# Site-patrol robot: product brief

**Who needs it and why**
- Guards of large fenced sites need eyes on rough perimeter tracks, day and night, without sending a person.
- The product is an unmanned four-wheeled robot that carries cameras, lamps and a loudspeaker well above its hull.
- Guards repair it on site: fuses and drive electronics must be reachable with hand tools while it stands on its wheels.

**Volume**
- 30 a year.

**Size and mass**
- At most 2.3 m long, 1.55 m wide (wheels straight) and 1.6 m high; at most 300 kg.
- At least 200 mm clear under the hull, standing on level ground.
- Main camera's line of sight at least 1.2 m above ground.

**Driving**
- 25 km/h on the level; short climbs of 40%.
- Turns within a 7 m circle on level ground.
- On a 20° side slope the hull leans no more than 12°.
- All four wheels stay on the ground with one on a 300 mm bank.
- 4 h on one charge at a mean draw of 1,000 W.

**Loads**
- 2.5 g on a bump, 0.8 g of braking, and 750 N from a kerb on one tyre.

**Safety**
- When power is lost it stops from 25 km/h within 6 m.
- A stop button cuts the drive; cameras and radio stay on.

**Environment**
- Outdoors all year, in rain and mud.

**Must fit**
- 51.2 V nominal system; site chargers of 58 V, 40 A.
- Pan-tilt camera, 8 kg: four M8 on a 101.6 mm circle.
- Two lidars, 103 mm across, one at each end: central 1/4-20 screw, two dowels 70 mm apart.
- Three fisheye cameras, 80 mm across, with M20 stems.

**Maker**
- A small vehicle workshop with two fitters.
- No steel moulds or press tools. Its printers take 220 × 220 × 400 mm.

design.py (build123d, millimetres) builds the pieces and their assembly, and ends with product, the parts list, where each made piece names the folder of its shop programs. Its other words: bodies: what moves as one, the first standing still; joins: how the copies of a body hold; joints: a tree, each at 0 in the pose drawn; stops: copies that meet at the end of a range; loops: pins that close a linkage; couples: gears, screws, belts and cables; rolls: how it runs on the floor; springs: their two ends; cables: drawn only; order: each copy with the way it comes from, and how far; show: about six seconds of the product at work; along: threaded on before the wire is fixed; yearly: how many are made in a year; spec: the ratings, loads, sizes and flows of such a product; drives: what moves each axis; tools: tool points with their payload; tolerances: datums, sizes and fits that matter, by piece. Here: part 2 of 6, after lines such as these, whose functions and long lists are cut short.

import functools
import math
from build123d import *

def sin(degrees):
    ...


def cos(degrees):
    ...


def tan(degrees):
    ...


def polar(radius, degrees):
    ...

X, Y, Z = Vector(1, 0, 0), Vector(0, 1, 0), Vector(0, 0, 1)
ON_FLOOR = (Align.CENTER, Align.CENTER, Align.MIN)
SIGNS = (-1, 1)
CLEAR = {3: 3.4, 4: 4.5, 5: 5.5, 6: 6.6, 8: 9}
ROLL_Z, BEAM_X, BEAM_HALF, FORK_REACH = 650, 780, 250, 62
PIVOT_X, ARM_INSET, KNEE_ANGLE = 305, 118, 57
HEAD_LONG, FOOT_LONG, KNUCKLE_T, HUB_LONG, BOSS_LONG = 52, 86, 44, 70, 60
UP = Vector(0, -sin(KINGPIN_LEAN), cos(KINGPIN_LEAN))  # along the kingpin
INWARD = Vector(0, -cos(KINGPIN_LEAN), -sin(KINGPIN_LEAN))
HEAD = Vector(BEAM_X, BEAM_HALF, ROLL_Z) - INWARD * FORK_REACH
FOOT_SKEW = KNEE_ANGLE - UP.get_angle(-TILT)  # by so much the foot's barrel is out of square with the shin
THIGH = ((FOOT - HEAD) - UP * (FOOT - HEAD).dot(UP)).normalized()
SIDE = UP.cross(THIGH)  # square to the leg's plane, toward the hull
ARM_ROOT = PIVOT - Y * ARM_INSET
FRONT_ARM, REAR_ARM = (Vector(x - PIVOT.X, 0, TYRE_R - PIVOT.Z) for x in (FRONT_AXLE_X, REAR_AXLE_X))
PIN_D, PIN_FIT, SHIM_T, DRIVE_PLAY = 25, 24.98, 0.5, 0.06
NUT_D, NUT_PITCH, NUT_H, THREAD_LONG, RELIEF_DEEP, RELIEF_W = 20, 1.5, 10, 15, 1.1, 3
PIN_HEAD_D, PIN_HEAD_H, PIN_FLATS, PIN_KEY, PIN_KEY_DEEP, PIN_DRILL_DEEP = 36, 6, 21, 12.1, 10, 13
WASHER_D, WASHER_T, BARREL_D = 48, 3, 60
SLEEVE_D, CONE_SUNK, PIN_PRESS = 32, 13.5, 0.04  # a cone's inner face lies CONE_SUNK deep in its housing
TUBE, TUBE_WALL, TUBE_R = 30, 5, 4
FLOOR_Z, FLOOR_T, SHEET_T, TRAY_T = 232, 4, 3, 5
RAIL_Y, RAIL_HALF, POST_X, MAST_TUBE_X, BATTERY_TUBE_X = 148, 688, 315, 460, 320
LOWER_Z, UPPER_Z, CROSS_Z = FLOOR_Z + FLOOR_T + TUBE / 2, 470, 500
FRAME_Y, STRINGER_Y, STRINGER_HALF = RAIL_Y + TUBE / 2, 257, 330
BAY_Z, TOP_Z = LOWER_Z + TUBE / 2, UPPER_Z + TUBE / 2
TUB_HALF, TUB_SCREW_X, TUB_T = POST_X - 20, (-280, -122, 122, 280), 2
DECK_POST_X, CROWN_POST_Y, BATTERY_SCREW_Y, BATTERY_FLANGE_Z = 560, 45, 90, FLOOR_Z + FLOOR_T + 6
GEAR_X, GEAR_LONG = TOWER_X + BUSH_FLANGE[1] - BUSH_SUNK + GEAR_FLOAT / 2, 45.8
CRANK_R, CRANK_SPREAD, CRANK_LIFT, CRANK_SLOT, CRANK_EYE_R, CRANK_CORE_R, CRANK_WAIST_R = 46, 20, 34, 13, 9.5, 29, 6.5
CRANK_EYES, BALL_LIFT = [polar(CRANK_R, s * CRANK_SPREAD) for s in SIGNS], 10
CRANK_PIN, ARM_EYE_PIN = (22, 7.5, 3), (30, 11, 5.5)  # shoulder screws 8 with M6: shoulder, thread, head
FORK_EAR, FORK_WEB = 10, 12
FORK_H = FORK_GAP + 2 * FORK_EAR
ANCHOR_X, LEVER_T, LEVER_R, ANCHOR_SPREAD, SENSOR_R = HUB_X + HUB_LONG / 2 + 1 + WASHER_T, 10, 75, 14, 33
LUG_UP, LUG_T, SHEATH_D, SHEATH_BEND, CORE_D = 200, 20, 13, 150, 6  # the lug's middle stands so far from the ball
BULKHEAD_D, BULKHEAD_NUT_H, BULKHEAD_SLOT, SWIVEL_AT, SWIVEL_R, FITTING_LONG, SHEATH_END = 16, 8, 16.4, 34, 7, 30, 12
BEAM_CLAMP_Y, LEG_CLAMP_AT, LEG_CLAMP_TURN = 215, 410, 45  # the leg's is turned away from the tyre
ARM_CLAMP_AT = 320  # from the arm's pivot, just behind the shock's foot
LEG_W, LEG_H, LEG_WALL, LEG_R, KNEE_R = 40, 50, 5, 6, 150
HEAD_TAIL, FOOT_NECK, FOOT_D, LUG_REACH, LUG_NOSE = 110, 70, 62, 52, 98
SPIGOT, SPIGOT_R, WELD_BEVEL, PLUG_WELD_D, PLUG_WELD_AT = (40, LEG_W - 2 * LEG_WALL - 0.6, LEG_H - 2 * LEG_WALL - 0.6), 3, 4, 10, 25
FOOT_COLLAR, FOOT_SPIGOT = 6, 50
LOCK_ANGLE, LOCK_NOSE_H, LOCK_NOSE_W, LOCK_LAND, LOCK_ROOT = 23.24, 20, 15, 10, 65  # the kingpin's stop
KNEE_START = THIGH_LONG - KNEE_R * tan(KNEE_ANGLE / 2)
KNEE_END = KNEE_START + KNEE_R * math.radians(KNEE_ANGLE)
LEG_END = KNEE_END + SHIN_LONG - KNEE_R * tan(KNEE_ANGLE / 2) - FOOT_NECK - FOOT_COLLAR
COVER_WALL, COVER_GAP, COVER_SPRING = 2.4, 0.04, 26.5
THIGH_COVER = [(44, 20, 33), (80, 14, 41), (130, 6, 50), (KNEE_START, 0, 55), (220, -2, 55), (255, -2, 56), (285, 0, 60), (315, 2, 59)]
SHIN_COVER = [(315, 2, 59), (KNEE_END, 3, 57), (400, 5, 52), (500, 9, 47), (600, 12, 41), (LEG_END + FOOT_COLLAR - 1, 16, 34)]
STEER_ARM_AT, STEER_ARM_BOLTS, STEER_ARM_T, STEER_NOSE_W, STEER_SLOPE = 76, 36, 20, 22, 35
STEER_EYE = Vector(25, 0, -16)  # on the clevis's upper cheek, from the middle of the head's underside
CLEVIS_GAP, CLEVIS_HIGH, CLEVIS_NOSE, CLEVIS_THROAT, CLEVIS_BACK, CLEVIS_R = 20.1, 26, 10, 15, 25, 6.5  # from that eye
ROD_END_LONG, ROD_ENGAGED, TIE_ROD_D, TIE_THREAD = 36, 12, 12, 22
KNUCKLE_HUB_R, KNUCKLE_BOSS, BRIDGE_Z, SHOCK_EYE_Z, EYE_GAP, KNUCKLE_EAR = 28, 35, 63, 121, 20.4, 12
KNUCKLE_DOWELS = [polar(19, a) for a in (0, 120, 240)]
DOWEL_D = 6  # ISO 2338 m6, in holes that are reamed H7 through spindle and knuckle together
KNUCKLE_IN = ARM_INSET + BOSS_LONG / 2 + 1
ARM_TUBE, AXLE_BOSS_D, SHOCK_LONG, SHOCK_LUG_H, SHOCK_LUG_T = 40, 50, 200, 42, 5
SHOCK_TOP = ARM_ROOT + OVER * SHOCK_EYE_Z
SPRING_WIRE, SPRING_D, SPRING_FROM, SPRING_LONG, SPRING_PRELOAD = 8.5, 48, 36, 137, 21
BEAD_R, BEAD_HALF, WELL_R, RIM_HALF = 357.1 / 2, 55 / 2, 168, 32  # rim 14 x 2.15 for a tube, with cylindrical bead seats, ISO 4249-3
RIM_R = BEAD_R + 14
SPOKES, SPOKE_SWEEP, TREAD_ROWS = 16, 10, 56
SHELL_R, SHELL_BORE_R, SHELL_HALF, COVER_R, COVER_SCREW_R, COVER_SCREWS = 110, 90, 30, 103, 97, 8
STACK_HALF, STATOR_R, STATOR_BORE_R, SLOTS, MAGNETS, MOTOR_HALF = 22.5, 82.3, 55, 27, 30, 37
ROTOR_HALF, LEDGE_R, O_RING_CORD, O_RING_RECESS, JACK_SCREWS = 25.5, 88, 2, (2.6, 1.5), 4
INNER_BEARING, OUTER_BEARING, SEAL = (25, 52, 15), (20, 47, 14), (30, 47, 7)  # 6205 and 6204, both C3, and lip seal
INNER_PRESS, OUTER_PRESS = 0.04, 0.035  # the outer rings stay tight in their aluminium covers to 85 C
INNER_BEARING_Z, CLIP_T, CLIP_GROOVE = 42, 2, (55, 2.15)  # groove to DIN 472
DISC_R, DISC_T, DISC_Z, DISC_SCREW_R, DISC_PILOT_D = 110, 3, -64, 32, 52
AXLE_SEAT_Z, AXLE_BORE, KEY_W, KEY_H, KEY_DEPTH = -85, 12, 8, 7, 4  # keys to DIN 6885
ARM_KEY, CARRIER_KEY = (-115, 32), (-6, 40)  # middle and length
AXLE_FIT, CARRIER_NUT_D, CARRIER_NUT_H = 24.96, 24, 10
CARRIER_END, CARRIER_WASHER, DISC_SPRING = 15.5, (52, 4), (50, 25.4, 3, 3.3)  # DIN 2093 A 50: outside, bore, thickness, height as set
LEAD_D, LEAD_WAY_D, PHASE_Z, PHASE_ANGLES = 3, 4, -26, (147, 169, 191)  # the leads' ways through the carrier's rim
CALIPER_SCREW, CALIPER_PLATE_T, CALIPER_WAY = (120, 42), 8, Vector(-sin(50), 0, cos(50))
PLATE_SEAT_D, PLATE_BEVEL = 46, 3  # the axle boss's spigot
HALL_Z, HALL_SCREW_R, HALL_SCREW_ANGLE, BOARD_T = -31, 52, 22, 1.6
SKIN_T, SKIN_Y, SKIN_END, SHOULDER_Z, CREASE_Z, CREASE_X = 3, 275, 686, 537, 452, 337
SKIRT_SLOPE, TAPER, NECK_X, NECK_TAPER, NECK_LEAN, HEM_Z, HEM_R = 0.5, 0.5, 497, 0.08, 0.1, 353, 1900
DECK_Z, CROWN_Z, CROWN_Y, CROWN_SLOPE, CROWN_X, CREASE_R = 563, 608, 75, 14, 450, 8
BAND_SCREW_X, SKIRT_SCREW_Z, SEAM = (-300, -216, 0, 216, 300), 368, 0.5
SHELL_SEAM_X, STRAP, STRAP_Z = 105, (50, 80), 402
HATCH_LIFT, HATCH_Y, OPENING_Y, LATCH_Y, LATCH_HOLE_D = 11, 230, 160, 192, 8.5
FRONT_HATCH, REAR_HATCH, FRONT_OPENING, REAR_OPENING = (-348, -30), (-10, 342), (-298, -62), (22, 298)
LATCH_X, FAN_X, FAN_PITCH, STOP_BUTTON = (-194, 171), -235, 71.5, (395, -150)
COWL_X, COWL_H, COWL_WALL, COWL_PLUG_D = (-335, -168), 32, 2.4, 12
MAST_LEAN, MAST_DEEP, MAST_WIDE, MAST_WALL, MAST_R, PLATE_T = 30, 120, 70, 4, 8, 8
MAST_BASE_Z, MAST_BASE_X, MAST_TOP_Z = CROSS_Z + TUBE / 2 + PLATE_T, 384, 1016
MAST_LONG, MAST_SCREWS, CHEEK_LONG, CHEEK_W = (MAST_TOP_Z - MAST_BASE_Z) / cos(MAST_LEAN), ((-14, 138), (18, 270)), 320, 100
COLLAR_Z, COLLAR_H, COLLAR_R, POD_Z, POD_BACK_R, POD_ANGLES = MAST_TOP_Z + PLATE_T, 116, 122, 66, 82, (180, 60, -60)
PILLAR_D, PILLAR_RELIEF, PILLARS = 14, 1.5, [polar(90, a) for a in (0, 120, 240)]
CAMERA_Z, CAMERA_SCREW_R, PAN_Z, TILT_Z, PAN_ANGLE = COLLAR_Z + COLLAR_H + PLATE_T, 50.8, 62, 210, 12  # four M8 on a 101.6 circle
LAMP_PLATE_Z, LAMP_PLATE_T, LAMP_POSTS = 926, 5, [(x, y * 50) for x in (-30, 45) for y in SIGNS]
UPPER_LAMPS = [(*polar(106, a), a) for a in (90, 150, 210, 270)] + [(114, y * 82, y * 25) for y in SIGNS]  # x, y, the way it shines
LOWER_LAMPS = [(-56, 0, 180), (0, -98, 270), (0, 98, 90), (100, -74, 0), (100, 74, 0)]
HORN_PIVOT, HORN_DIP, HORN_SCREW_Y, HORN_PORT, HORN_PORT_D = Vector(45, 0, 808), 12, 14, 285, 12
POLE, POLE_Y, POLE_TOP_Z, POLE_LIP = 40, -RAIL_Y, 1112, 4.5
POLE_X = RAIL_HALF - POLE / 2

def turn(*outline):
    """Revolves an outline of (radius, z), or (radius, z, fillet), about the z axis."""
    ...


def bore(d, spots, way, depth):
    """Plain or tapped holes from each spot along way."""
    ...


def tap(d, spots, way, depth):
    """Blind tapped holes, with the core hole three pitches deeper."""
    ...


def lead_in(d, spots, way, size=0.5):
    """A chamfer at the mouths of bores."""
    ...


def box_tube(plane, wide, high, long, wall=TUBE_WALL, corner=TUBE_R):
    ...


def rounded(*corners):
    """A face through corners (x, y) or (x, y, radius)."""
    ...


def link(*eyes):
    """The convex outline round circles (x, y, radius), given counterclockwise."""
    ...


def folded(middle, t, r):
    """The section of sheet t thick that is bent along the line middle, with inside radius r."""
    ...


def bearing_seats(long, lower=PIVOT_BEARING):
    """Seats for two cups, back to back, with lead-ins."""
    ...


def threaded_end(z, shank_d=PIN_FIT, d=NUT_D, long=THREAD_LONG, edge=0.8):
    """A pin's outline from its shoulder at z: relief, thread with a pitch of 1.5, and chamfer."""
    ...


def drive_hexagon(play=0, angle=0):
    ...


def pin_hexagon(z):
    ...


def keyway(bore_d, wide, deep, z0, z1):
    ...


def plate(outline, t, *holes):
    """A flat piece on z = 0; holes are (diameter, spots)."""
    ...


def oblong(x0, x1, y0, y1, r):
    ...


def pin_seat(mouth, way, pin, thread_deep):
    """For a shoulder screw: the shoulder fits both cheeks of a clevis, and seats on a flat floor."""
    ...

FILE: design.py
def headed_pin(grip, head_d=PIN_HEAD_D, pressed=0):
    """Over the length pressed, from its head, it is tight in its hole."""
    tight = (PIN_D + PIN_PRESS) / 2
    seat = [(tight, 0), (tight, pressed - 2), (PIN_FIT / 2, pressed - 1)] if pressed else [(PIN_FIT / 2, 0)]
    with BuildPart() as pin:
        turn((0, -PIN_HEAD_H), (head_d / 2 - 2, -PIN_HEAD_H), (head_d / 2, 2 - PIN_HEAD_H), (head_d / 2, 0), *seat, *threaded_end(grip), (0, grip + THREAD_LONG))
    return pin.part


def socket_pin(grip, pressed=0):
    """A 12 mm key holds it while its nut is tightened."""
    with BuildPart() as pin:
        add(headed_pin(grip, pressed=pressed))
        bore(PIN_KEY, [Z * -PIN_HEAD_H], Z, PIN_DRILL_DEEP)
        hexagon(PIN_KEY, -PIN_HEAD_H, PIN_KEY_DEEP, Mode.SUBTRACT)
    return pin.part


def make_kingpin():
    return socket_pin(FORK_H + 0.5)


def make_arm_pin():
    return socket_pin(KNUCKLE_BOSS + BOSS_LONG + 2 + 0.5, KNUCKLE_BOSS)


def cone_sleeve(housing_long):
    """Between a pivot's two cones, and faced to suit them: the nut then clamps the pin with 45 kN, and the bearings run without play."""
    bore_r, r, half = PIN_D / 2 + 0.1, SLEEVE_D / 2, housing_long / 2 - CONE_SUNK
    end = [(bore_r, half - 0.3), (bore_r + 0.3, half), (r - 0.3, half), (r, half - 0.3)]
    with BuildPart() as spacer:
        turn(*end, *[(radius, -z) for radius, z in end[::-1]])
    return spacer.part


def make_kingpin_sleeve():
    return cone_sleeve(HEAD_LONG)


def make_arm_sleeve():
    return cone_sleeve(BOSS_LONG)


def make_spindle():
    lever = KNUCKLE_T + FOOT_LONG + 2
    with BuildPart() as spindle:
        add(headed_pin(lever + LEVER_T - 1, 50))
        pin_hexagon(lever - 1)
        bore(DOWEL_D, KNUCKLE_DOWELS, -Z, PIN_HEAD_H)
    return spindle.part


# ================================================================ leg


def along_leg(s):
    """The plane square to the leg at the way s from the kingpin: x across the leg, y toward its crown."""
    turned = math.degrees(min(max(s - KNEE_START, 0), KNEE_END - KNEE_START) / KNEE_R)
    way = Vector(cos(turned), 0, -sin(turned))
    at = Vector(min(s, KNEE_START) + KNEE_R * sin(turned), 0, KNEE_R * (cos(turned) - 1)) + way * max(s - KNEE_END, 0)
    return Plane(at, x_dir=Y, z_dir=way)


LEG_CLAMP, PLUG_WELDS = along_leg(LEG_CLAMP_AT), [along_leg(s) for s in (HEAD_TAIL + PLUG_WELD_AT, LEG_END - PLUG_WELD_AT)]


def make_leg_tube():
    a, b, c, d, e = (along_leg(s).origin for s in (HEAD_TAIL, KNEE_START, (KNEE_START + KNEE_END) / 2, KNEE_END, LEG_END))
    with BuildPart() as tube:
        with BuildLine() as path:
            Line(a, b)
            ThreePointArc(b, c, d)
            Line(d, e)
        with BuildSketch(along_leg(HEAD_TAIL)):
            RectangleRounded(LEG_W, LEG_H, LEG_R)
            RectangleRounded(LEG_W - 2 * LEG_WALL, LEG_H - 2 * LEG_WALL, LEG_R - LEG_WALL, mode=Mode.SUBTRACT)
        sweep(path=path.wire())
        vent = along_leg(LEG_END - FOOT_SPIGOT - 15)
        bore(4.2, [vent.from_local_coords((0, -LEG_H / 2))], vent.y_dir, LEG_WALL)
        bore(5, [LEG_CLAMP.from_local_coords((0, -LEG_H / 2))], LEG_CLAMP.y_dir, LEG_WALL)
        for weld in PLUG_WELDS:
            for s in SIGNS:
                bore(PLUG_WELD_D, [weld.from_local_coords((0, s * LEG_H / 2))], weld.y_dir * -s, LEG_WALL)
    return tube.part


def head_outline(tail=HEAD_TAIL):
    with BuildSketch() as outline:
        Circle(BARREL_D / 2)
        Rectangle(tail, LEG_W, align=(Align.MIN, Align.CENTER))
        fillet(outline.vertices().filter_by_position(Axis.X, 10, BARREL_D / 2 - 1), 25)
    return outline.sketch


def nose_outline(tail=HEAD_TAIL):
    """The head with its nose, which lies on the side of the fork's web at full lock toward the hull."""
    web, side, r = THIGH.get_angle(INWARD) - LOCK_ANGLE, LEG_W / 2, BARREL_D / 2
    tip, heel = (Vector(along, -r).rotate(Axis.Z, web) for along in (FORK_REACH - FORK_WEB + LOCK_LAND, r * tan(LOCK_ROOT / 2)))
    back = tip.X + LOCK_NOSE_W
    with BuildSketch() as outline:
        add(head_outline(tail))
        add(rounded((0, 0), (tail, 0), (tail, side), (back + 8, side, 9), (back, tip.Y, 5), (tip.X, tip.Y, 1), (heel.X, heel.Y, 11), polar(r, web - 90 + LOCK_ROOT)))
    return outline.sketch


def make_leg_head():
    """The tube slides over its spigot, and is welded through in the bevel and by two plug welds."""
    with BuildPart() as head:
        extrude(head_outline(), HEAD_LONG / 2, both=True)
        extrude(nose_outline(), LOCK_NOSE_H / 2, both=True)
        chamfer(head.faces().sort_by(Axis.X)[-1].edges(), WELD_BEVEL)
        with BuildSketch(Plane.YZ.offset(HEAD_TAIL)):
            RectangleRounded(*SPIGOT[1:], SPIGOT_R)
        extrude(amount=SPIGOT[0])
        chamfer(head.faces().sort_by(Axis.X)[-1].edges(), 1)
        bearing_seats(HEAD_LONG)
        for z in SIGNS:  # tapped from both faces, so that one head serves left and right
            tap(8, [(STEER_ARM_AT + s * STEER_ARM_BOLTS / 2, 0, z * HEAD_LONG / 2) for s in SIGNS], Z * -z, 17)
    return head.part


# rows of the foot's neck: way up the leg, length along the tilt axis, thickness
FOOT_ROWS = [(0, 80, 58), (20, 82, 60), (40, 78, 60), (58, 70, 56), (FOOT_NECK, 62, 52)]


def foot_section(x, long, thick):
    """A full oval whose halves lean in from the mould's parting, y = 0. Along the neck it turns from the barrel's way to the shin's."""
    arch = [(-0.5, 0), (-0.485, 0.25), (-0.44, 0.4), (-0.33, 0.475), (0, 0.5), (0.33, 0.475), (0.44, 0.4), (0.485, 0.25), (0.5, 0)]
    oval = Face(Wire([Edge.make_spline([Vector(x, s * b * thick, a * long) for a, b in arch], [Vector(0, s, 0.04), Vector(0, -s, 0.04)]) for s in SIGNS]))
    return oval.rotate(Axis.Y, -FOOT_SKEW * min(x / FOOT_NECK, 1))


def foot_body(stock=0):
    """Barrel and neck, with stock on the barrel's ends."""
    with BuildPart() as foot:
        Cylinder(FOOT_D / 2, FOOT_LONG + 2 * stock, rotation=(0, 0, 180))
        loft([foot_section(*row) for row in FOOT_ROWS])
    return foot.part


def make_leg_foot():
    """As at the head, the tube slides over a spigot, and is welded through in the bevel and by two plug welds."""
    neck = Plane((0, 0, 0), Y, X.rotate(Axis.Y, -FOOT_SKEW))
    with BuildPart() as foot:
        add(foot_body())
        with BuildSketch(neck.offset(FOOT_NECK)):
            RectangleRounded(LEG_W, LEG_H, LEG_R)
        extrude(amount=FOOT_COLLAR)
        chamfer(foot.faces().sort_by(Axis(neck.origin, neck.z_dir))[-1].edges(), WELD_BEVEL)
        with BuildSketch(neck.offset(FOOT_NECK + FOOT_COLLAR)):
            RectangleRounded(*SPIGOT[1:], SPIGOT_R)
        extrude(amount=FOOT_SPIGOT)
        chamfer(foot.faces().sort_by(Axis(neck.origin, neck.z_dir))[-1].edges(), 1)
        bearing_seats(FOOT_LONG)
    return foot.part


def cover_section(s, edge, crown):
    """An arch on two skirts that lie against the tube."""
    def outline(half, top):
        rise = top - COVER_SPRING
        arch = [(-1, 0), (-0.94, 0.5), (-0.7, 0.86), (0, 1), (0.7, 0.86), (0.94, 0.5), (1, 0)]
        return [Edge.make_line((-half, edge), (-half, COVER_SPRING)), Edge.make_line((half, edge), (half, COVER_SPRING)),
                Edge.make_spline([Vector(a * half, COVER_SPRING + b * rise) for a, b in arch], parameters=list(range(7)))]

    inner = LEG_W / 2 + COVER_GAP
    outer = inner + COVER_WALL
    rims = [Edge.make_line((k * inner, edge), (k * outer, edge)) for k in SIGNS]
    return along_leg(s) * Face(Wire(outline(outer, crown) + outline(inner, crown - COVER_WALL) + rims))


def leg_cover(rows, stands_on):
    """Built standing on its end at the knee, where the two covers meet"""
    with BuildPart() as cover:
        loft([stands_on.to_local_coords(cover_section(*row)) for row in rows])
    return cover.part


KNEE_JOINT = along_leg(SHIN_COVER[0][0])


def make_thigh_cover():
    return leg_cover(THIGH_COVER, KNEE_JOINT)


def make_shin_cover():
    return leg_cover(SHIN_COVER, KNEE_JOINT)


LEVER_BALL_UP = FOOT_LONG / 2 + 1 - BALL_LIFT  # along the tilt axis, from the foot's middle
ROD_OFFSET = LEVER_BALL_UP * cos(FOOT_SKEW)  # the tilt rod runs so far above the tube's middle


def make_cable_lug():
    """It is welded round the tube's lower corner, and has a slot for the tilt cable's fitting and a nose for the leg stop."""
    side, under, top = LEG_W / 2, -LEG_H / 2, ROD_OFFSET + 13
    with BuildPart() as lug:
        with BuildSketch(Plane.XZ):
            add(rounded((-12, under), (-12, under - 10, 4), (side + 18, under - 10, 20), (LUG_NOSE, ROD_OFFSET - 14, 14), (LUG_REACH + 18, top, 6), (LUG_REACH - 17, top, 4),
                        (side + 10, 5, 10), (side, 5), (side, under, LEG_R)))
            with Locations((LUG_REACH, ROD_OFFSET + 15)):
                SlotCenterToCenter(30, BULKHEAD_SLOT, rotation=90, mode=Mode.SUBTRACT)
        extrude(amount=LUG_T / 2, both=True)
    return lug.part


NOSE_OUT, NOSE_WAY = Vector(sin(STEER_SLOPE), 0, -cos(STEER_SLOPE)), Vector(cos(STEER_SLOPE), 0, sin(STEER_SLOPE))  # along the pin, and along the tie rod


def steering_flange():
    return rounded((-LEG_W / 2, 0), (-LEG_W / 2, -STEER_ARM_T, 2), (9, -STEER_ARM_T, 2), (9, 0))


def steering_clevis():
    def at(along, out, *radius):
        spot = STEER_EYE + NOSE_WAY * along + NOSE_OUT * out
        return spot.X, spot.Z, *radius

    root = (STEER_ARM_T + STEER_EYE.Z - CLEVIS_BACK * sin(STEER_SLOPE)) / cos(STEER_SLOPE)
    return rounded((-LEG_W / 2, 0), (-LEG_W / 2, -STEER_ARM_T, 2), at(-CLEVIS_BACK, root, CLEVIS_R), at(-CLEVIS_BACK, CLEVIS_HIGH, 12), at(CLEVIS_NOSE, CLEVIS_HIGH, 1), at(CLEVIS_NOSE, CLEVIS_GAP, 1),
                   at(-CLEVIS_THROAT, CLEVIS_GAP, CLEVIS_R), at(-CLEVIS_THROAT, 0, CLEVIS_R), at(CLEVIS_NOSE, 0, 1), (at(CLEVIS_NOSE, 0)[0], 0, 6))


def make_steering_arm():
    """Its clevis holds the tie rod in double shear, and slopes as the rod does, so that the ball stays within its 13 degrees."""
    with BuildPart() as arm:
        for outline, wide in ((steering_flange(), STEER_ARM_BOLTS + 16), (steering_clevis(), STEER_NOSE_W)):
            with BuildSketch(Plane.XZ):
                add(outline)
            extrude(amount=wide / 2, both=True)
        bore(CLEAR[8], [(0, s * STEER_ARM_BOLTS / 2, 0) for s in SIGNS], -Z, STEER_ARM_T)
        pin_seat(STEER_EYE + NOSE_OUT * CLEVIS_HIGH, -NOSE_OUT, ARM_EYE_PIN, STEER_ARM_T)
    return arm.part


STEER_ARM_ROOT = HEAD + THIGH * STEER_ARM_AT - UP * (HEAD_LONG / 2)
LEG_BALL_WAY = SIDE * NOSE_OUT.X + UP * NOSE_OUT.Z
LEG_BALL = STEER_ARM_ROOT + SIDE * STEER_EYE.X + UP * STEER_EYE.Z + LEG_BALL_WAY * BALL_LIFT
CRANK_BALL = Vector(GEAR_X + CRANK_LIFT, CRANK_R * sin(CRANK_SPREAD), ROLL_Z + CRANK_R * cos(CRANK_SPREAD))
TIE_WAY = (LEG_BALL - CRANK_BALL).normalized()
TIE_ROD_LONG = round((LEG_BALL - CRANK_BALL).length) - 2 * (ROD_END_LONG - ROD_ENGAGED)


def make_tie_rod():
    end, shoulder = TIE_ROD_LONG / 2, TIE_ROD_LONG / 2 - TIE_THREAD
    half = [(TIE_ROD_D / 2, shoulder - 1), (TIE_ROD_D / 2 - 1, shoulder), (3.1, shoulder), (3.1, shoulder + 2.5), (4, shoulder + 2.5), (4, end - 0.8), (3.2, end), (0, end)]  # M8
    with BuildPart() as rod:
        turn(*[(r, -z) for r, z in half[::-1]], *half)
    return rod.part


LEVER_CLOCK = SIDE.get_angle(-Y)  # from the knuckle's side to the leg's


def make_tilt_lever():
    with BuildPart() as lever:
        with BuildSketch():
            add(link((0, 0, 23), (LEVER_R, 0, 11)))
            add(drive_hexagon(DRIVE_PLAY, LEVER_CLOCK), mode=Mode.SUBTRACT)
            with Locations((LEVER_R, 0)):
                Circle(8 / 2, mode=Mode.SUBTRACT)
        extrude(amount=LEVER_T / 2, both=True)
    return lever.part


# ================================================================ knuckle and swing arm


def make_knuckle():
    """It bridges over the swing arm, from the tilt spindle to the arm's pin, and holds the shock on top."""
    r, near, far = KNUCKLE_HUB_R, ARM_INSET - EYE_GAP / 2, ARM_INSET + EYE_GAP / 2
    end, top, floor = KNUCKLE_IN + KNUCKLE_BOSS, SHOCK_EYE_Z + 12, SHOCK_EYE_Z - 26
    with BuildPart() as knuckle:
        with BuildSketch(Plane.XZ):
            add(rounded((-r, -r, r - 1), (r - 6, -r, 24), (72, BRIDGE_Z, 14), (KNUCKLE_IN, BRIDGE_Z, 10), (KNUCKLE_IN, -24, 3), (end, -24, 3), (end, BRIDGE_Z + 14, 20), (far + KNUCKLE_EAR, floor + 4, 10),
                        (far + KNUCKLE_EAR, top, 2), (far, top), (far, floor, 7), (near, floor, 7), (near, top), (near - KNUCKLE_EAR, top, 2), (near - KNUCKLE_EAR, floor + 4, 10), (44, floor - 8, 30),
                        (-r, 12, 24)))
            Circle(PIN_D / 2, mode=Mode.SUBTRACT)
            with Locations(*KNUCKLE_DOWELS):
                Circle(DOWEL_D / 2, mode=Mode.SUBTRACT)
        extrude(amount=KNUCKLE_T / 2, both=True)
        bore(PIN_D, [(end, 0, 0)], -X, KNUCKLE_BOSS)
        lead_in(PIN_D, [(end, 0, 0)], -X)
        lead_in(PIN_D, [Y * (-KNUCKLE_T / 2)], Y)
        lead_in(PIN_D, [Y * (KNUCKLE_T / 2)], -Y)
        bore(8.1, [(far + KNUCKLE_EAR, 0, SHOCK_EYE_Z)], -X, EYE_GAP + 2 * KNUCKLE_EAR)
    return knuckle.part


def make_arm_boss():
    with BuildPart() as boss:
        Cylinder(BARREL_D / 2, BOSS_LONG)
        chamfer(boss.edges().filter_by(GeomType.CIRCLE), 1.5)
        bearing_seats(BOSS_LONG)
    return boss.part


def make_axle_boss():
    """The caliper plate sits on its spigot against a shoulder; the two are faced as one after welding."""
    half, r, seat, bore_r = BOSS_LONG / 2, AXLE_BOSS_D / 2, PLATE_SEAT_D / 2, PIN_D / 2
    with BuildPart() as boss:
        turn((bore_r + 0.6, -half), (r - 0.6, -half), (r, 0.6 - half), (r, half - CALIPER_PLATE_T), (seat, half - CALIPER_PLATE_T), (seat, half - PLATE_BEVEL), (seat - PLATE_BEVEL, half),
             (bore_r + 0.6, half), (bore_r, half - 0.6), (bore_r, 0.6 - half))
        keyway(PIN_D, KEY_W, 3.3, -half, half)
    return boss.part


def arm_tube(long):
    with BuildPart() as tube:
        box_tube(Plane.YZ, ARM_TUBE, ARM_TUBE, long)
        bore(BARREL_D, [(0, -ARM_TUBE, 0)], Y, 2 * ARM_TUBE)
        bore(AXLE_BOSS_D, [(long, -ARM_TUBE, 0)], Y, 2 * ARM_TUBE)
        bore(4.2, [(70, 0, -ARM_TUBE / 2)], Z, TUBE_WALL)  # vent
        for s in SIGNS:  # in both walls, so that one tube serves left and right
            bore(5, [(ARM_CLAMP_AT, s * ARM_TUBE / 2, 0)], Y * -s, TUBE_WALL)
    return tube.part


def make_front_arm_tube():
    return arm_tube(FRONT_ARM.length)


def make_rear_arm_tube():
    return arm_tube(REAR_ARM.length)


def make_shock_lug():
    base = ARM_TUBE / 2 - SHOCK_LUG_H
    with BuildPart() as lug:
        with BuildSketch(Plane.XZ):
            add(rounded((-20, base), (32, base), (8, 11, 10), (-12, 11, 9)))
            Circle(8.1 / 2, mode=Mode.SUBTRACT)
        extrude(amount=SHOCK_LUG_T / 2, both=True)
    return lug.part


def make_caliper_plate():
    x, y = CALIPER_SCREW
    return plate(link((0, 0, 34), (x, -y, 11), (x, y, 11)), CALIPER_PLATE_T, (PLATE_SEAT_D + 0.3, [(0, 0)]), (CLEAR[8], [(x, -y), (x, y)]), (40, [(70, 0)]))


def shock_foot(arm):
    """The shock's lower eye: so high over the arm, and one shock's length from the upper eye."""
    way = arm.normalized()
    start = ARM_ROOT + way.cross(Y) * SHOCK_LUG_H
    along = (SHOCK_TOP - start).dot(way)
    return start + way * (along + math.sqrt(SHOCK_LONG ** 2 - (SHOCK_TOP - start).length ** 2 + along ** 2))


def shock_line(lift, arm=FRONT_ARM):
    """From the upper eye to the lower one, when the arm lifts by so many degrees."""
    return ARM_ROOT + (shock_foot(arm) - ARM_ROOT).rotate(Axis.Y, -lift) - SHOCK_TOP


def shock_travel(lift):
    return shock_line(lift).length - SHOCK_LONG


def make_spring():
    with BuildPart() as spring:
        Cylinder(SPRING_D / 2, SPRING_LONG, align=ON_FLOOR)
        Cylinder(SPRING_D / 2 - SPRING_WIRE, SPRING_LONG, align=ON_FLOOR, mode=Mode.SUBTRACT)
    return spring.part


# ================================================================ wheel and hub motor

OUTER_BEARING_END = MOTOR_HALF + OUTER_BEARING[2]
SEAL_Z = DISC_Z - DISC_T + 1
AXLE_END_Z = AXLE_SEAT_Z - BOSS_LONG - 0.5 - THREAD_LONG
CABLE_SLOT = (-32, -4, 10)  # from, to, width


def make_axle():
    """A self-locking nut clamps the stator carrier and the inner bearing against its collar, through a disc spring; the outer bearing floats on its tip."""
    back, tip, step = AXLE_END_Z + THREAD_LONG, OUTER_BEARING_END + 1, -INNER_BEARING_Z - INNER_BEARING[2]
    inner, outer, collar, bore_r = PIN_FIT / 2, OUTER_BEARING[0] / 2 - 0.005, SEAL[0] / 2, AXLE_BORE / 2
    with BuildPart() as axle:
        turn((bore_r, AXLE_END_Z + 0.6), (bore_r + 0.35, AXLE_END_Z), *[(r, -z) for r, z in threaded_end(-back, AXLE_FIT)[::-1]], (AXLE_FIT / 2, AXLE_SEAT_Z), (20, AXLE_SEAT_Z), (20, AXLE_SEAT_Z + 5), (collar, AXLE_SEAT_Z + 5),
             (collar, step - 2), (collar - 0.7, step), (inner, step), *threaded_end(STACK_HALF - 1, PIN_FIT, CARRIER_NUT_D, MOTOR_HALF - STACK_HALF, 0.25), (outer, MOTOR_HALF - 1),
             (outer, tip - 0.6), (outer - 0.6, tip), (bore_r + 0.35, tip), (bore_r, tip - 0.6))
        with BuildSketch(Plane.YZ.offset(PIN_D / 2 - KEY_DEPTH)):
            for z, long in (ARM_KEY, CARRIER_KEY):
                with Locations((0, z)):
                    SlotOverall(long, KEY_W, rotation=90)
        extrude(amount=KEY_H, mode=Mode.SUBTRACT)
        with BuildSketch(Plane.YZ):
            with Locations((0, sum(CABLE_SLOT[:2]) / 2)):
                SlotOverall(CABLE_SLOT[1] - CABLE_SLOT[0], CABLE_SLOT[2], rotation=90)
        extrude(amount=-PIN_D, mode=Mode.SUBTRACT)
    return axle.part


CARRIER_HUB_R, CARRIER_RIM_R, CARRIER_LIP_R, CARRIER_WEB, CARRIER_WINDOW = 21, 47, 57, (-2, 4), (33, 20)


def make_stator_carrier():
    """The motor's leads pass through its rim and are potted there, well away from the turning cover."""
    seat = STATOR_BORE_R + 0.045  # the stack is shrunk on
    with BuildPart() as carrier:
        turn((PIN_D / 2, 0.6 - INNER_BEARING_Z), (PIN_D / 2 + 0.6, -INNER_BEARING_Z), (16.5, -INNER_BEARING_Z), (16.5, 1 - MOTOR_HALF), (CARRIER_HUB_R, 1 - MOTOR_HALF),
             (CARRIER_HUB_R, CARRIER_WEB[0]), (CARRIER_RIM_R, CARRIER_WEB[0]), (CARRIER_RIM_R, HALL_Z),
             (CARRIER_LIP_R, HALL_Z), (CARRIER_LIP_R, -STACK_HALF), (seat, -STACK_HALF), (seat, STACK_HALF - 1), (seat - 0.5, STACK_HALF), (CARRIER_RIM_R, STACK_HALF), (CARRIER_RIM_R, CARRIER_WEB[1]),
             (CARRIER_HUB_R, CARRIER_WEB[1]), (CARRIER_HUB_R, CARRIER_END), (PIN_D / 2, CARRIER_END))
        keyway(PIN_D, KEY_W, 3.3, -INNER_BEARING_Z, CARRIER_END)
        with Locations((0, 0, -INNER_BEARING_Z)):  # the cable comes out here
            Box(CARRIER_HUB_R + 1, 12, INNER_BEARING_Z + CABLE_SLOT[1], align=(Align.MAX, Align.CENTER, Align.MIN), mode=Mode.SUBTRACT)
        bore(CARRIER_WINDOW[1], [(*polar(CARRIER_WINDOW[0], a), CARRIER_WEB[0]) for a in range(0, 360, 60)], Z, CARRIER_WEB[1] - CARRIER_WEB[0])
        tap(3, [(*polar(HALL_SCREW_R, 180 + s * HALL_SCREW_ANGLE), HALL_Z) for s in SIGNS], Z, 8)
        for angle in PHASE_ANGLES:
            bore(LEAD_WAY_D, [(*polar(CARRIER_LIP_R, angle), PHASE_Z)], Vector(polar(-1, angle)), CARRIER_LIP_R - CARRIER_RIM_R + 1)
        with Locations((1 - CARRIER_RIM_R, 0, HALL_Z)):  # the Hall board closes this notch over its own lead
            Box(CARRIER_LIP_R, LEAD_WAY_D, LEAD_WAY_D, align=(Align.MAX, Align.CENTER, Align.MIN), mode=Mode.SUBTRACT)
    return carrier.part


def make_carrier_washer():
    """Keeps the disc spring's edge out of the aluminium."""
    return plate(Face(Wire.make_circle(CARRIER_WASHER[0] / 2)), CARRIER_WASHER[1], (PIN_D + 0.3, [(0, 0)]))

HALL_BOARD = (47, 84, 30)  # inner and outer radius, half angle


def make_hall_board():
    r0, r1, half = HALL_BOARD
    with BuildPart() as board:
        with BuildSketch():
            with BuildLine():
                inner = CenterArc((0, 0), r0, 180 - half, 2 * half)
                outer = CenterArc((0, 0), r1, 180 - half, 2 * half)
                Line(inner @ 0, outer @ 0)
                Line(inner @ 1, outer @ 1)
            make_face()
            with Locations(*[polar(HALL_SCREW_R, 180 + s * HALL_SCREW_ANGLE) for s in SIGNS]):
                Circle(3.2 / 2, mode=Mode.SUBTRACT)
        extrude(amount=BOARD_T)
    return board.part


def cover_rim(bore_r):
    """What both motor covers share: dish, spigot and flange, from the inside out."""
    spigot = bore_r - 0.03
    return [(82, MOTOR_HALF), (bore_r - 4, MOTOR_HALF - 4), (bore_r - 4, SHELL_HALF - 4), (spigot - 0.5, SHELL_HALF - 4), (spigot, SHELL_HALF - 3.5), (spigot, SHELL_HALF), (COVER_R, SHELL_HALF),
            (COVER_R, SHELL_HALF + 4.5), (COVER_R - 0.5, SHELL_HALF + 5), (92, SHELL_HALF + 5), (85, MOTOR_HALF + 5)]


def cover_screw_holes():
    bore(CLEAR[5], [(*polar(COVER_SCREW_R, 360 * k / COVER_SCREWS), SHELL_HALF) for k in range(COVER_SCREWS)], Z, 5)


def make_outer_cover():
    """Both outer rings turn under the load, so both are pressed in; this bearing floats on the axle."""
    seat, back = (OUTER_BEARING[1] - OUTER_PRESS) / 2, OUTER_BEARING_END
    with BuildPart() as cover:
        turn((0, back + 5), (20, back + 5), (20, back), (seat, back), (seat, MOTOR_HALF + 0.6), (seat + 0.6, MOTOR_HALF), *cover_rim(LEDGE_R), (60, 46), (31, 49), (28, 60), (27, 61), (21, 61), (21, 59), (0, 59))
        cover_screw_holes()
    return cover.part


def make_inner_cover():
    """z runs toward the swing arm. Its bearing locates the wheel, between a shoulder and a circlip."""
    seat, back, disc, lip = (INNER_BEARING[1] - INNER_PRESS) / 2, INNER_BEARING_Z + INNER_BEARING[2], -DISC_Z, DISC_PILOT_D / 2 - 0.05
    groove = [(seat, INNER_BEARING_Z), (CLIP_GROOVE[0] / 2, INNER_BEARING_Z), (CLIP_GROOVE[0] / 2, INNER_BEARING_Z - CLIP_GROOVE[1]), (seat, INNER_BEARING_Z - CLIP_GROOVE[1])]
    with BuildPart() as cover:
        turn((22, back), (seat, back), *groove, (seat, MOTOR_HALF + 0.6), (seat + 0.6, MOTOR_HALF), *cover_rim(SHELL_BORE_R), (46, MOTOR_HALF + 6), (40, MOTOR_HALF + 12), (40, disc - 0.5), (39.5, disc),
             (lip, disc), (lip, disc + DISC_T), (SEAL[1] / 2 + 0.4, disc + DISC_T), (SEAL[1] / 2, disc + DISC_T - 1), (SEAL[1] / 2, -SEAL_Z - SEAL[2]), (22, -SEAL_Z - SEAL[2]))
        cover_screw_holes()
        bore(6, [(*polar(COVER_SCREW_R, 360 * k / JACK_SCREWS + 180 / COVER_SCREWS), SHELL_HALF) for k in range(JACK_SCREWS)], Z, 5)  # for jacking screws
        tap(6, [(*polar(DISC_SCREW_R, a), disc) for a in range(0, 360, 60)], -Z, 15)
    return cover.part


def make_brake_disc():
    ring = lambda r, count, start=0: [polar(r, start + 360 * k / count) for k in range(count)]
    return plate(Face(Wire.make_circle(DISC_R)), DISC_T, (DISC_PILOT_D + 0.2, [(0, 0)]), (CLEAR[6], ring(DISC_SCREW_R, 6)), (24, ring(60, 10)), (6, ring(90, 20) + ring(101, 20, 9)))


def spoke():
    """A curved blade whose flanks lean in from the mould's parting."""
    with BuildPart() as blade:
        with BuildLine():
            path = ThreePointArc(polar(SHELL_R - 3, 0), polar(139, -0.3 * SPOKE_SWEEP), polar(WELL_R - 2.5, -SPOKE_SWEEP))
        with BuildSketch(Plane(path @ 0, Z, path % 0)):
            Polygon((-10, -3), (0, -3.75), (10, -3), (10, 3), (0, 3.75), (-10, 3), align=None)
        sweep(path=path)
    return blade.part


RIM_INSIDE = [(WELL_R - 6, 0), (WELL_R - 5, 11), (BEAD_R - 6, 20), (BEAD_R - 4, RIM_HALF - 2), (BEAD_R - 2, RIM_HALF), (RIM_R - 2, RIM_HALF), (RIM_R, RIM_HALF - 2)]
RIM_BED = [(RIM_R, BEAD_HALF), (BEAD_R, BEAD_HALF), (BEAD_R, 15), (WELL_R, 7)]
VALVE_ANGLE, VALVE_D = 9, 8.3  # between two spokes, with room for a pump's chuck
COVER_SEATS = ((-1, SHELL_BORE_R), (1, LEDGE_R))  # side and bore


def wheel_casting(bed, shell):
    """Rim, spokes and motor shell; bed and shell are half sections."""
    def whole(half):
        return half + [(r, -z) for r, z in half[::-1] if z]

    blade = spoke()
    with BuildPart() as wheel:
        turn(*whole(RIM_INSIDE + bed))
        turn(*whole(shell))
        with PolarLocations(0, SPOKES):
            add(blade)
    return wheel.part


def make_wheel():
    """The magnet ring goes in from the inner side, and stops on a ledge. Each cover's O-ring lies in a recess round the bore."""
    shell = [(SHELL_R, 0), (SHELL_R - 1, SHELL_HALF), (LEDGE_R, SHELL_HALF)]
    with BuildPart() as wheel:
        add(wheel_casting(RIM_BED, shell))
        bore(2 * SHELL_BORE_R, [Z * ROTOR_HALF], -Z, ROTOR_HALF + SHELL_HALF)
        for s, r in COVER_SEATS:
            bore(2 * (r + O_RING_RECESS[0]), [Z * (s * SHELL_HALF)], Z * -s, O_RING_RECESS[1])
            lead_in(2 * r, [Z * (s * (SHELL_HALF - O_RING_RECESS[1]))], Z * -s, 0.3)
            tap(5, [(*polar(COVER_SCREW_R, 360 * k / COVER_SCREWS), s * SHELL_HALF) for k in range(COVER_SCREWS)], Z * -s, 13)
        bore(VALVE_D, [polar(WELL_R + 1, VALVE_ANGLE)], Vector(polar(-1, VALVE_ANGLE)), 8)
    return wheel.part


# ================================================================ shell


def behind(point, normal, inset):
    return Plane(Vector(point) - Vector(normal).normalized() * inset, z_dir=normal)


def faceted(box, planes):
    """What is left of a box (x0, x1, y0, y1, z0, z1) behind all the planes."""
    with BuildPart() as block:
        with Locations(box[::2]):
            Box(box[1] - box[0], box[3] - box[2], box[5] - box[4], align=Align.MIN)
        for plane in planes:
            split(bisect_by=plane, keep=Keep.BOTTOM)
    return block.part


def creases(part, outward):
    """The edges between two faces that both look along outward, as (convex, concave)."""
    faces = [f for f in part.faces() if f.normal_at().dot(outward) > 0.3]
    found = ([], [])
    for k, a in enumerate(faces):
        for b in faces[:k]:
            for edge in set(a.edges()) & set(b.edges()):
                mid = edge @ 0.5
                if a.normal_at(mid).get_angle(b.normal_at(mid)) > 1:
                    found[part.is_inside(mid + (a.normal_at(mid) - b.normal_at(mid)).normalized() * 0.5)].append(edge)
    return found


NECK_Y = SKIN_Y - TAPER * (NECK_X - CREASE_X)
SKIRT_NORMAL = Vector(0, 1, -SKIRT_SLOPE).normalized()
SKIRT_SCREW = Vector(0, SKIN_Y - SKIRT_SLOPE * (CREASE_Z - SKIRT_SCREW_Z), SKIRT_SCREW_Z)


def side_outline(margin=0):
    """The side shell as seen from the side: straight on top, with an arc for its hem."""
    end, top, r = SKIN_END + margin, SHOULDER_Z - SEAM + margin, HEM_R + margin
    rise = HEM_Z + HEM_R - math.sqrt(r ** 2 - end ** 2)
    corners = [(end, rise), (end, top), (-end, top), (-end, rise)]
    return Face(Wire([Edge.make_three_point_arc((-end, rise), (0, HEM_Z - margin), (end, rise)), *[Edge.make_line(a, b) for a, b in zip(corners, corners[1:])]]))


def side_body(inset, margin=0):
    """All behind the side shell's face: upright band, skirt under the crease, tapers and necks."""
    box = (-SKIN_END - 40, SKIN_END + 40, 140, SKIN_Y - inset, 300, 580)
    middle = [behind((0, SKIN_Y, CREASE_Z), SKIRT_NORMAL, inset)] + [behind((s * CREASE_X, SKIN_Y, 0), (s * TAPER, 1, 0), inset) for s in SIGNS]
    necks = [behind((s * NECK_X, NECK_Y, SHOULDER_Z), (s * NECK_TAPER, 1, -NECK_LEAN), inset) for s in SIGNS]
    with BuildPart() as body:
        add([faceted(box, middle), faceted(box, necks)])
        extrude(Plane.XZ * side_outline(margin), 400, both=True, mode=Mode.INTERSECT)
        fillet(creases(body.part, Y)[1], 2 * CREASE_R + inset)
        fillet([e for e in creases(body.part, Y)[0] if e.length > 30 and (e @ 0.5).Y > NECK_Y + 15], CREASE_R - inset)
    return body.part


def side_shell(side):
    """What lies on one side of the upright seam."""
    with BuildPart() as shell:
        add(side_body(0))
        add(side_body(SKIN_T, 5), mode=Mode.SUBTRACT)
        bore(CLEAR[5], [(x, SKIN_Y, CROSS_Z) for x in BAND_SCREW_X], -Y, SKIN_T)
        bore(CLEAR[5], [SKIRT_SCREW], -SKIRT_NORMAL, SKIN_T)
        split(bisect_by=Plane((SHELL_SEAM_X + side * SEAM / 2, 0, 0), z_dir=X * side), keep=Keep.TOP)
    return shell.part


def make_side_shell():
    return side_shell(-1)


def make_short_side_shell():
    return side_shell(1)


def make_shell_strap():
    """Bonded behind the seam in the skirt."""
    return plate(RectangleRounded(*STRAP, 5), SKIN_T)


SKIRT_TAB_WAY = Vector(0, SKIRT_SLOPE, 1).normalized()


def make_skirt_bracket():
    """Welded to the tub's side."""
    t, wall = SHEET_T, FRAME_Y + TUB_T
    eye = SKIRT_SCREW - SKIRT_NORMAL * (SKIN_T + t / 2)
    knee, tip = eye + SKIRT_TAB_WAY * 24, eye - SKIRT_TAB_WAY * 9
    with BuildPart() as bracket:
        with BuildSketch(Plane.YZ):
            add(folded([(wall, knee.Z), (knee.Y, knee.Z), (tip.Y, tip.Z)], t, t))
        extrude(amount=15, both=True)
        bore(CLEAR[5], [SKIRT_SCREW], -SKIRT_NORMAL, SKIN_T + t + 1)
    return bracket.part


def on_crown(x, y, lift=0):
    """A point on the crown's slope, and the way out of the deck there."""
    out = Vector(0, math.copysign(sin(CROWN_SLOPE), y), cos(CROWN_SLOPE))
    return Vector(x, y, CROWN_Z - (abs(y) - CROWN_Y) * tan(CROWN_SLOPE)) + out * lift, out


def crown_section(lift, bevel_at=None):
    """The deck's crown across the hull, lift above its face; a hatch drops off from bevel_at."""
    y, top, floor = CROWN_Y + lift * tan(CROWN_SLOPE / 2), CROWN_Z + lift, 480
    half = [(y, top, 40 + lift)]
    if bevel_at:
        drop = top - (bevel_at - y) * tan(CROWN_SLOPE)
        half += [(bevel_at, drop, lift - 4), (bevel_at + 40, drop - 40 * tan(CROWN_SLOPE + 26))]
    else:
        half += [(300, top - (300 - y) * tan(CROWN_SLOPE))]
    half += [(half[-1][0], floor)]
    return rounded(*half, *[(-c[0], *c[1:]) for c in half[::-1]])


def deck_body(inset, below=0):
    """All under the deck's face: a shoulder at 45 degrees round its rim, flat ends and a crown between them."""
    box, out = (-SKIN_END - below, SKIN_END + below, -300, 300, SHOULDER_Z - below, 640), lambda slope: math.hypot(1, slope)
    middle = [behind((0, b * SKIN_Y, SHOULDER_Z), (0, b, 1), inset) for b in SIGNS]
    middle += [behind((a * CREASE_X, b * SKIN_Y, SHOULDER_Z), (a * TAPER, b, out(TAPER)), inset) for a in SIGNS for b in SIGNS]
    necks = [behind((a * NECK_X, b * NECK_Y, SHOULDER_Z), (a * NECK_TAPER, b, out(NECK_TAPER)), inset) for a in SIGNS for b in SIGNS]
    ramps = [behind((a * CROWN_X, 0, CROWN_Z), (a, 0, 1), inset) for a in SIGNS]
    with BuildPart() as crown:
        extrude(Plane.YZ * crown_section(-inset), SKIN_END, both=True)
        add(faceted(box, middle + ramps), mode=Mode.INTERSECT)
        fillet(creases(crown.part, Z)[0], 2 * CREASE_R - inset)
    with BuildPart() as deck:
        add(faceted((*box[:5], DECK_Z - inset), necks))
        fillet([e for e in creases(deck.part, Z)[0] if abs((e % 0).X) > 0.9], 2 * CREASE_R - inset)
        add(crown.part)
    return deck.part


def mast_x(z):
    return MAST_BASE_X - (z - MAST_BASE_Z) * tan(MAST_LEAN)


MAST_HALF_X = MAST_DEEP / 2 / cos(MAST_LEAN)
DECK_POSTS = [(a * DECK_POST_X, b * RAIL_Y) for a in SIGNS for b in SIGNS]
CROWN_POSTS = [(-POST_X, b * CROWN_POST_Y) for b in SIGNS]
DECK_PORT = (600, 95)
DECK_PORTS = [(a * DECK_PORT[0], b * DECK_PORT[1]) for a in SIGNS for b in SIGNS]
LATCHES = [(x, b * LATCH_Y) for x in LATCH_X for b in SIGNS]


def deck_openings():
    notch, y = mast_x(CROWN_Z - SKIN_T) + MAST_HALF_X + 2, MAST_WIDE / 2 + 1.5
    half = [(REAR_OPENING[0], OPENING_Y, 20), (REAR_OPENING[1], OPENING_Y, 20), (REAR_OPENING[1], y, 6), (notch, y, 6)]
    return [oblong(*FRONT_OPENING, -OPENING_Y, OPENING_Y, 20), rounded(*half, *[(x, -y, r) for x, y, r in half[::-1]])]


def pole_notch():
    return oblong(POLE_X - POLE / 2 - 3, SKIN_END + 20, -SKIN_Y, POLE_Y + POLE / 2 + 3, 4)


def make_deck():
    with BuildPart() as deck:
        add(deck_body(0))
        add(deck_body(SKIN_T, 5), mode=Mode.SUBTRACT)
        extrude([*deck_openings(), pole_notch()], CROWN_Z + 1, dir=Z, mode=Mode.SUBTRACT)
        bore(CLEAR[5], DECK_POSTS + CROWN_POSTS, Z, CROWN_Z + 1)
        bore(20, DECK_PORTS, Z, CROWN_Z)
        for d, spot in [(9, latch) for latch in LATCHES] + [(22.5, STOP_BUTTON)]:
            at, out = on_crown(*spot, 1)
            bore(d, [at], -out, SKIN_T + 2)
    return deck.part


def hatch_body(span, inset):
    """All under a hatch's face, which follows the crown and drops at its edges."""
    edge, run = 11 + inset * tan(13), 24
    section = crown_section(HATCH_LIFT - inset, HATCH_Y - 11 - inset * sin(CROWN_SLOPE + 13) / cos(13))
    rows = [(span[0] + edge - run, run * tan(26)), (span[0] + edge, 0), (span[1] - edge, 0), (span[1] - edge + run, run * tan(26))]
    with BuildPart() as body:
        loft([Plane.YZ.offset(x) * Pos(0, -drop) * section for x, drop in rows], ruled=True)
    return body.part


def hatch_outline(span):
    if span == FRONT_HATCH:
        return oblong(*span, -HATCH_Y, HATCH_Y, 22)
    notch, y = mast_x(CROWN_Z + HATCH_LIFT) - MAST_HALF_X - 3, MAST_WIDE / 2 + 5
    half = [(span[0], HATCH_Y, 22), (span[1], HATCH_Y, 22), (span[1], y, 6), (notch, y, 6)]
    return rounded(*half, *[(x, -y, r) for x, y, r in half[::-1]])


FAN_SCREWS = [(FAN_X + a * FAN_PITCH / 2, b * FAN_PITCH / 2) for a in SIGNS for b in SIGNS]
FAN_HOLE_D = 76


def hatch(span):
    with BuildPart() as lid:
        add(hatch_body(span, 0))
        extrude(hatch_outline(span), 2 * CROWN_Z, dir=Z, mode=Mode.INTERSECT)
        add(hatch_body(span, SKIN_T), mode=Mode.SUBTRACT)
        extrude(hatch_outline(span), SHOULDER_Z, dir=Z, mode=Mode.SUBTRACT)
        for x, y in LATCHES:
            if span[0] < x < span[1]:
                at, out = on_crown(x, y, HATCH_LIFT + 1)
                bore(LATCH_HOLE_D, [at], -out, SKIN_T + 2)
        if span == FRONT_HATCH:
            bore(FAN_HOLE_D, [(FAN_X, 0)], Z, 2 * CROWN_Z)
            bore(CLEAR[4], FAN_SCREWS, Z, 2 * CROWN_Z)
    return lid.part


def make_front_hatch():
    return hatch(FRONT_HATCH)


def make_rear_hatch():
    return hatch(REAR_HATCH)


def make_cowl():
    """Keeps the rain off the fan; the air leaves by a slot each side. z = 0 is the hatch's top."""
    high, half, wall, mid, long = COWL_H, 68, COWL_WALL, sum(COWL_X) / 2, COWL_X[1] - COWL_X[0]
    with BuildPart() as cowl:
        for inset, mode in ((0, Mode.ADD), (wall, Mode.SUBTRACT)):
            rows = [(0, 0), (high - 10, 8), (high - 3 - inset / 2, 14), (high - inset, 24)]
            loft([Pos(mid, 0, z) * oblong(inset + d - long / 2, long / 2 - inset - d, inset + d / 2 - half, half - inset - d / 2, 26 - inset - d / 2) for z, d in rows], ruled=True, mode=mode)
        with Locations((mid, 0, 0)):
            Box(long - 70, 3 * half, 10, align=ON_FLOOR, mode=Mode.SUBTRACT)
        with Locations(*FAN_SCREWS):
            Cylinder(5, high - 1, align=ON_FLOOR)
        bore(3.1, FAN_SCREWS, Z, 14)
        bore(COWL_PLUG_D, [(FAN_X, 0, high)], -Z, wall)
    return cowl.part


# ================================================================ mast and head


def make_mast():
    """z runs along the mast from the middle of its foot."""
    level = (sin(MAST_LEAN), 0, cos(MAST_LEAN))
    with BuildPart() as mast:
        box_tube(Plane.XY.offset(-MAST_DEEP), MAST_DEEP, MAST_WIDE, MAST_LONG + 2 * MAST_DEEP, MAST_WALL, MAST_R)
        split(bisect_by=Plane((0, 0, 0), z_dir=level), keep=Keep.TOP)
        split(bisect_by=Plane((0, 0, MAST_LONG), z_dir=level), keep=Keep.BOTTOM)
        bore(CLEAR[8], [(x, -MAST_WIDE, z) for x, z in MAST_SCREWS], Y, 2 * MAST_WIDE)
        bore(MAST_PORT_D, [(-MAST_DEEP / 2, 0, z) for z in MAST_PORTS], X, MAST_WALL)  # for the head's cables
        bore(HORN_PORT_D, [(-MAST_DEEP / 2, 0, HORN_PORT)], X, MAST_WALL)
    return mast.part


MAST_PORTS, MAST_PORT_D = (105, MAST_LONG - 25), 25
CAMERA_SCREWS = [polar(CAMERA_SCREW_R, a) for a in range(45, 360, 90)]
HEAD_EYE = (168, 52)


def make_head_plate():
    outline = link((0, 0, COLLAR_R), (UPPER_LAMPS[-1][0], -UPPER_LAMPS[-1][1], 16), (HEAD_EYE[0], -HEAD_EYE[1], 14), (*HEAD_EYE, 14), (*UPPER_LAMPS[-1][:2], 16))
    return plate(outline, PLATE_T, (6, PILLARS), (CLEAR[6], [lamp[:2] for lamp in UPPER_LAMPS]), (5, LAMP_POSTS), (6, [(HEAD_EYE[0], s * HEAD_EYE[1]) for s in SIGNS]), (34, [(56, 0)]))


def make_lamp_plate():
    notch, y = mast_x(LAMP_PLATE_Z + LAMP_PLATE_T) - MAST_HALF_X - 2, MAST_WIDE / 2 + 2
    half = [(-118, 50, 30), (-50, 122, 30), (60, 122, 30), (128, 90, 14), (128, y, 4), (notch, y, 4)]
    return plate(rounded(*half, *[(x, -y, r) for x, y, r in half[::-1]]), LAMP_PLATE_T, (CLEAR[6], [lamp[:2] for lamp in LOWER_LAMPS]), (CLEAR[5], LAMP_POSTS),
                 (5, [(HORN_PIVOT.X, s * HORN_SCREW_Y) for s in SIGNS]), (20, [(0, 0)]))


POD_D, POD_STEM, POD_IN_THIRD = 80, 20, 15


def make_camera_plate():
    return plate(Face(Wire.make_circle(COLLAR_R)), PLATE_T, (CLEAR[8], CAMERA_SCREWS), (CLEAR[6], PILLARS), (40, [(0, 0)]))


def make_collar_third():
    """Three are bonded into the collar, which is too large to print in one"""
    wall, half = 4, 180 / len(POD_ANGLES)
    out, pillar = Vector(polar(1, POD_IN_THIRD)), Vector(PILLARS[0]).rotate(Axis.Z, POD_IN_THIRD - half)

    def drum(inset):
        foot, waist, top = COLLAR_R - 1 - inset, 105 - inset, 109 - inset
        with BuildPart() as body:
            with BuildSketch(Plane.XZ.rotated((0, 0, -half))):
                with BuildLine():
                    ThreePointArc((foot, 6), (waist, 62), (top, COLLAR_H))
                    Polyline((top, COLLAR_H), (0, COLLAR_H), (0, 0), (foot, 0), (foot, 6))
                make_face()
            revolve(axis=Axis.Z, revolution_arc=2 * half)
        return body.part

    with BuildPart() as hollow:
        add(drum(wall))
        bore(POD_D + 1 + 2 * wall, [out * (POD_BACK_R - wall) + Z * POD_Z], out, 50)  # the fisheye camera's socket
        bore(33, [pillar + Z * COLLAR_H], -Z, 8)
    with BuildPart() as collar:
        add(drum(0))
        add(hollow.part, mode=Mode.SUBTRACT)
        bore(POD_D + 1, [out * POD_BACK_R + Z * POD_Z], out, 40)
        bore(POD_STEM + 0.6, [out * POD_BACK_R + Z * POD_Z], -out, wall)
        bore(PILLAR_D + 0.6, [pillar], Z, COLLAR_H)
    return collar.part


def make_pillar():
    """Three carry the camera plate through the collar."""
    r = PILLAR_D / 2
    with BuildPart() as pillar:
        turn((0, -PLATE_T), (2.3, -PLATE_T), (3, 0.7 - PLATE_T), (3, -PILLAR_RELIEF), (2.3, -PILLAR_RELIEF), (2.3, 0), (r, 0), (r, COLLAR_H - 0.5), (r - 0.5, COLLAR_H), (0, COLLAR_H))  # M6
        bore(4, [(-r, 0, COLLAR_H / 2)], X, PILLAR_D)  # for a tommy bar
        tap(6, [(0, 0, COLLAR_H)], -Z, 15)
    return pillar.part


# ================================================================ antenna pole


def pole_section():
    lip = POLE / 2 - POLE_LIP
    slot = rounded((POLE / 2 + 1, -4.1), (POLE / 2 + 1, 4.1), (lip, 4.1), (lip, 8), (lip - 3.5, 8), (8, 4), (8, -4), (lip - 3.5, -8), (lip, -8), (lip, -4.1))
    with BuildSketch() as section:
        RectangleRounded(POLE, POLE, 4)
        Circle(6.8 / 2, mode=Mode.SUBTRACT)
        with PolarLocations(0, 4):
            add(slot, mode=Mode.SUBTRACT)
    return section.sketch


def make_pole():
    with BuildPart() as pole:
        extrude(pole_section(), POLE_TOP_Z - TOP_Z)
        bore(8, [(0, 0, POLE_TOP_Z - TOP_Z)], -Z, 20)
    return pole.part
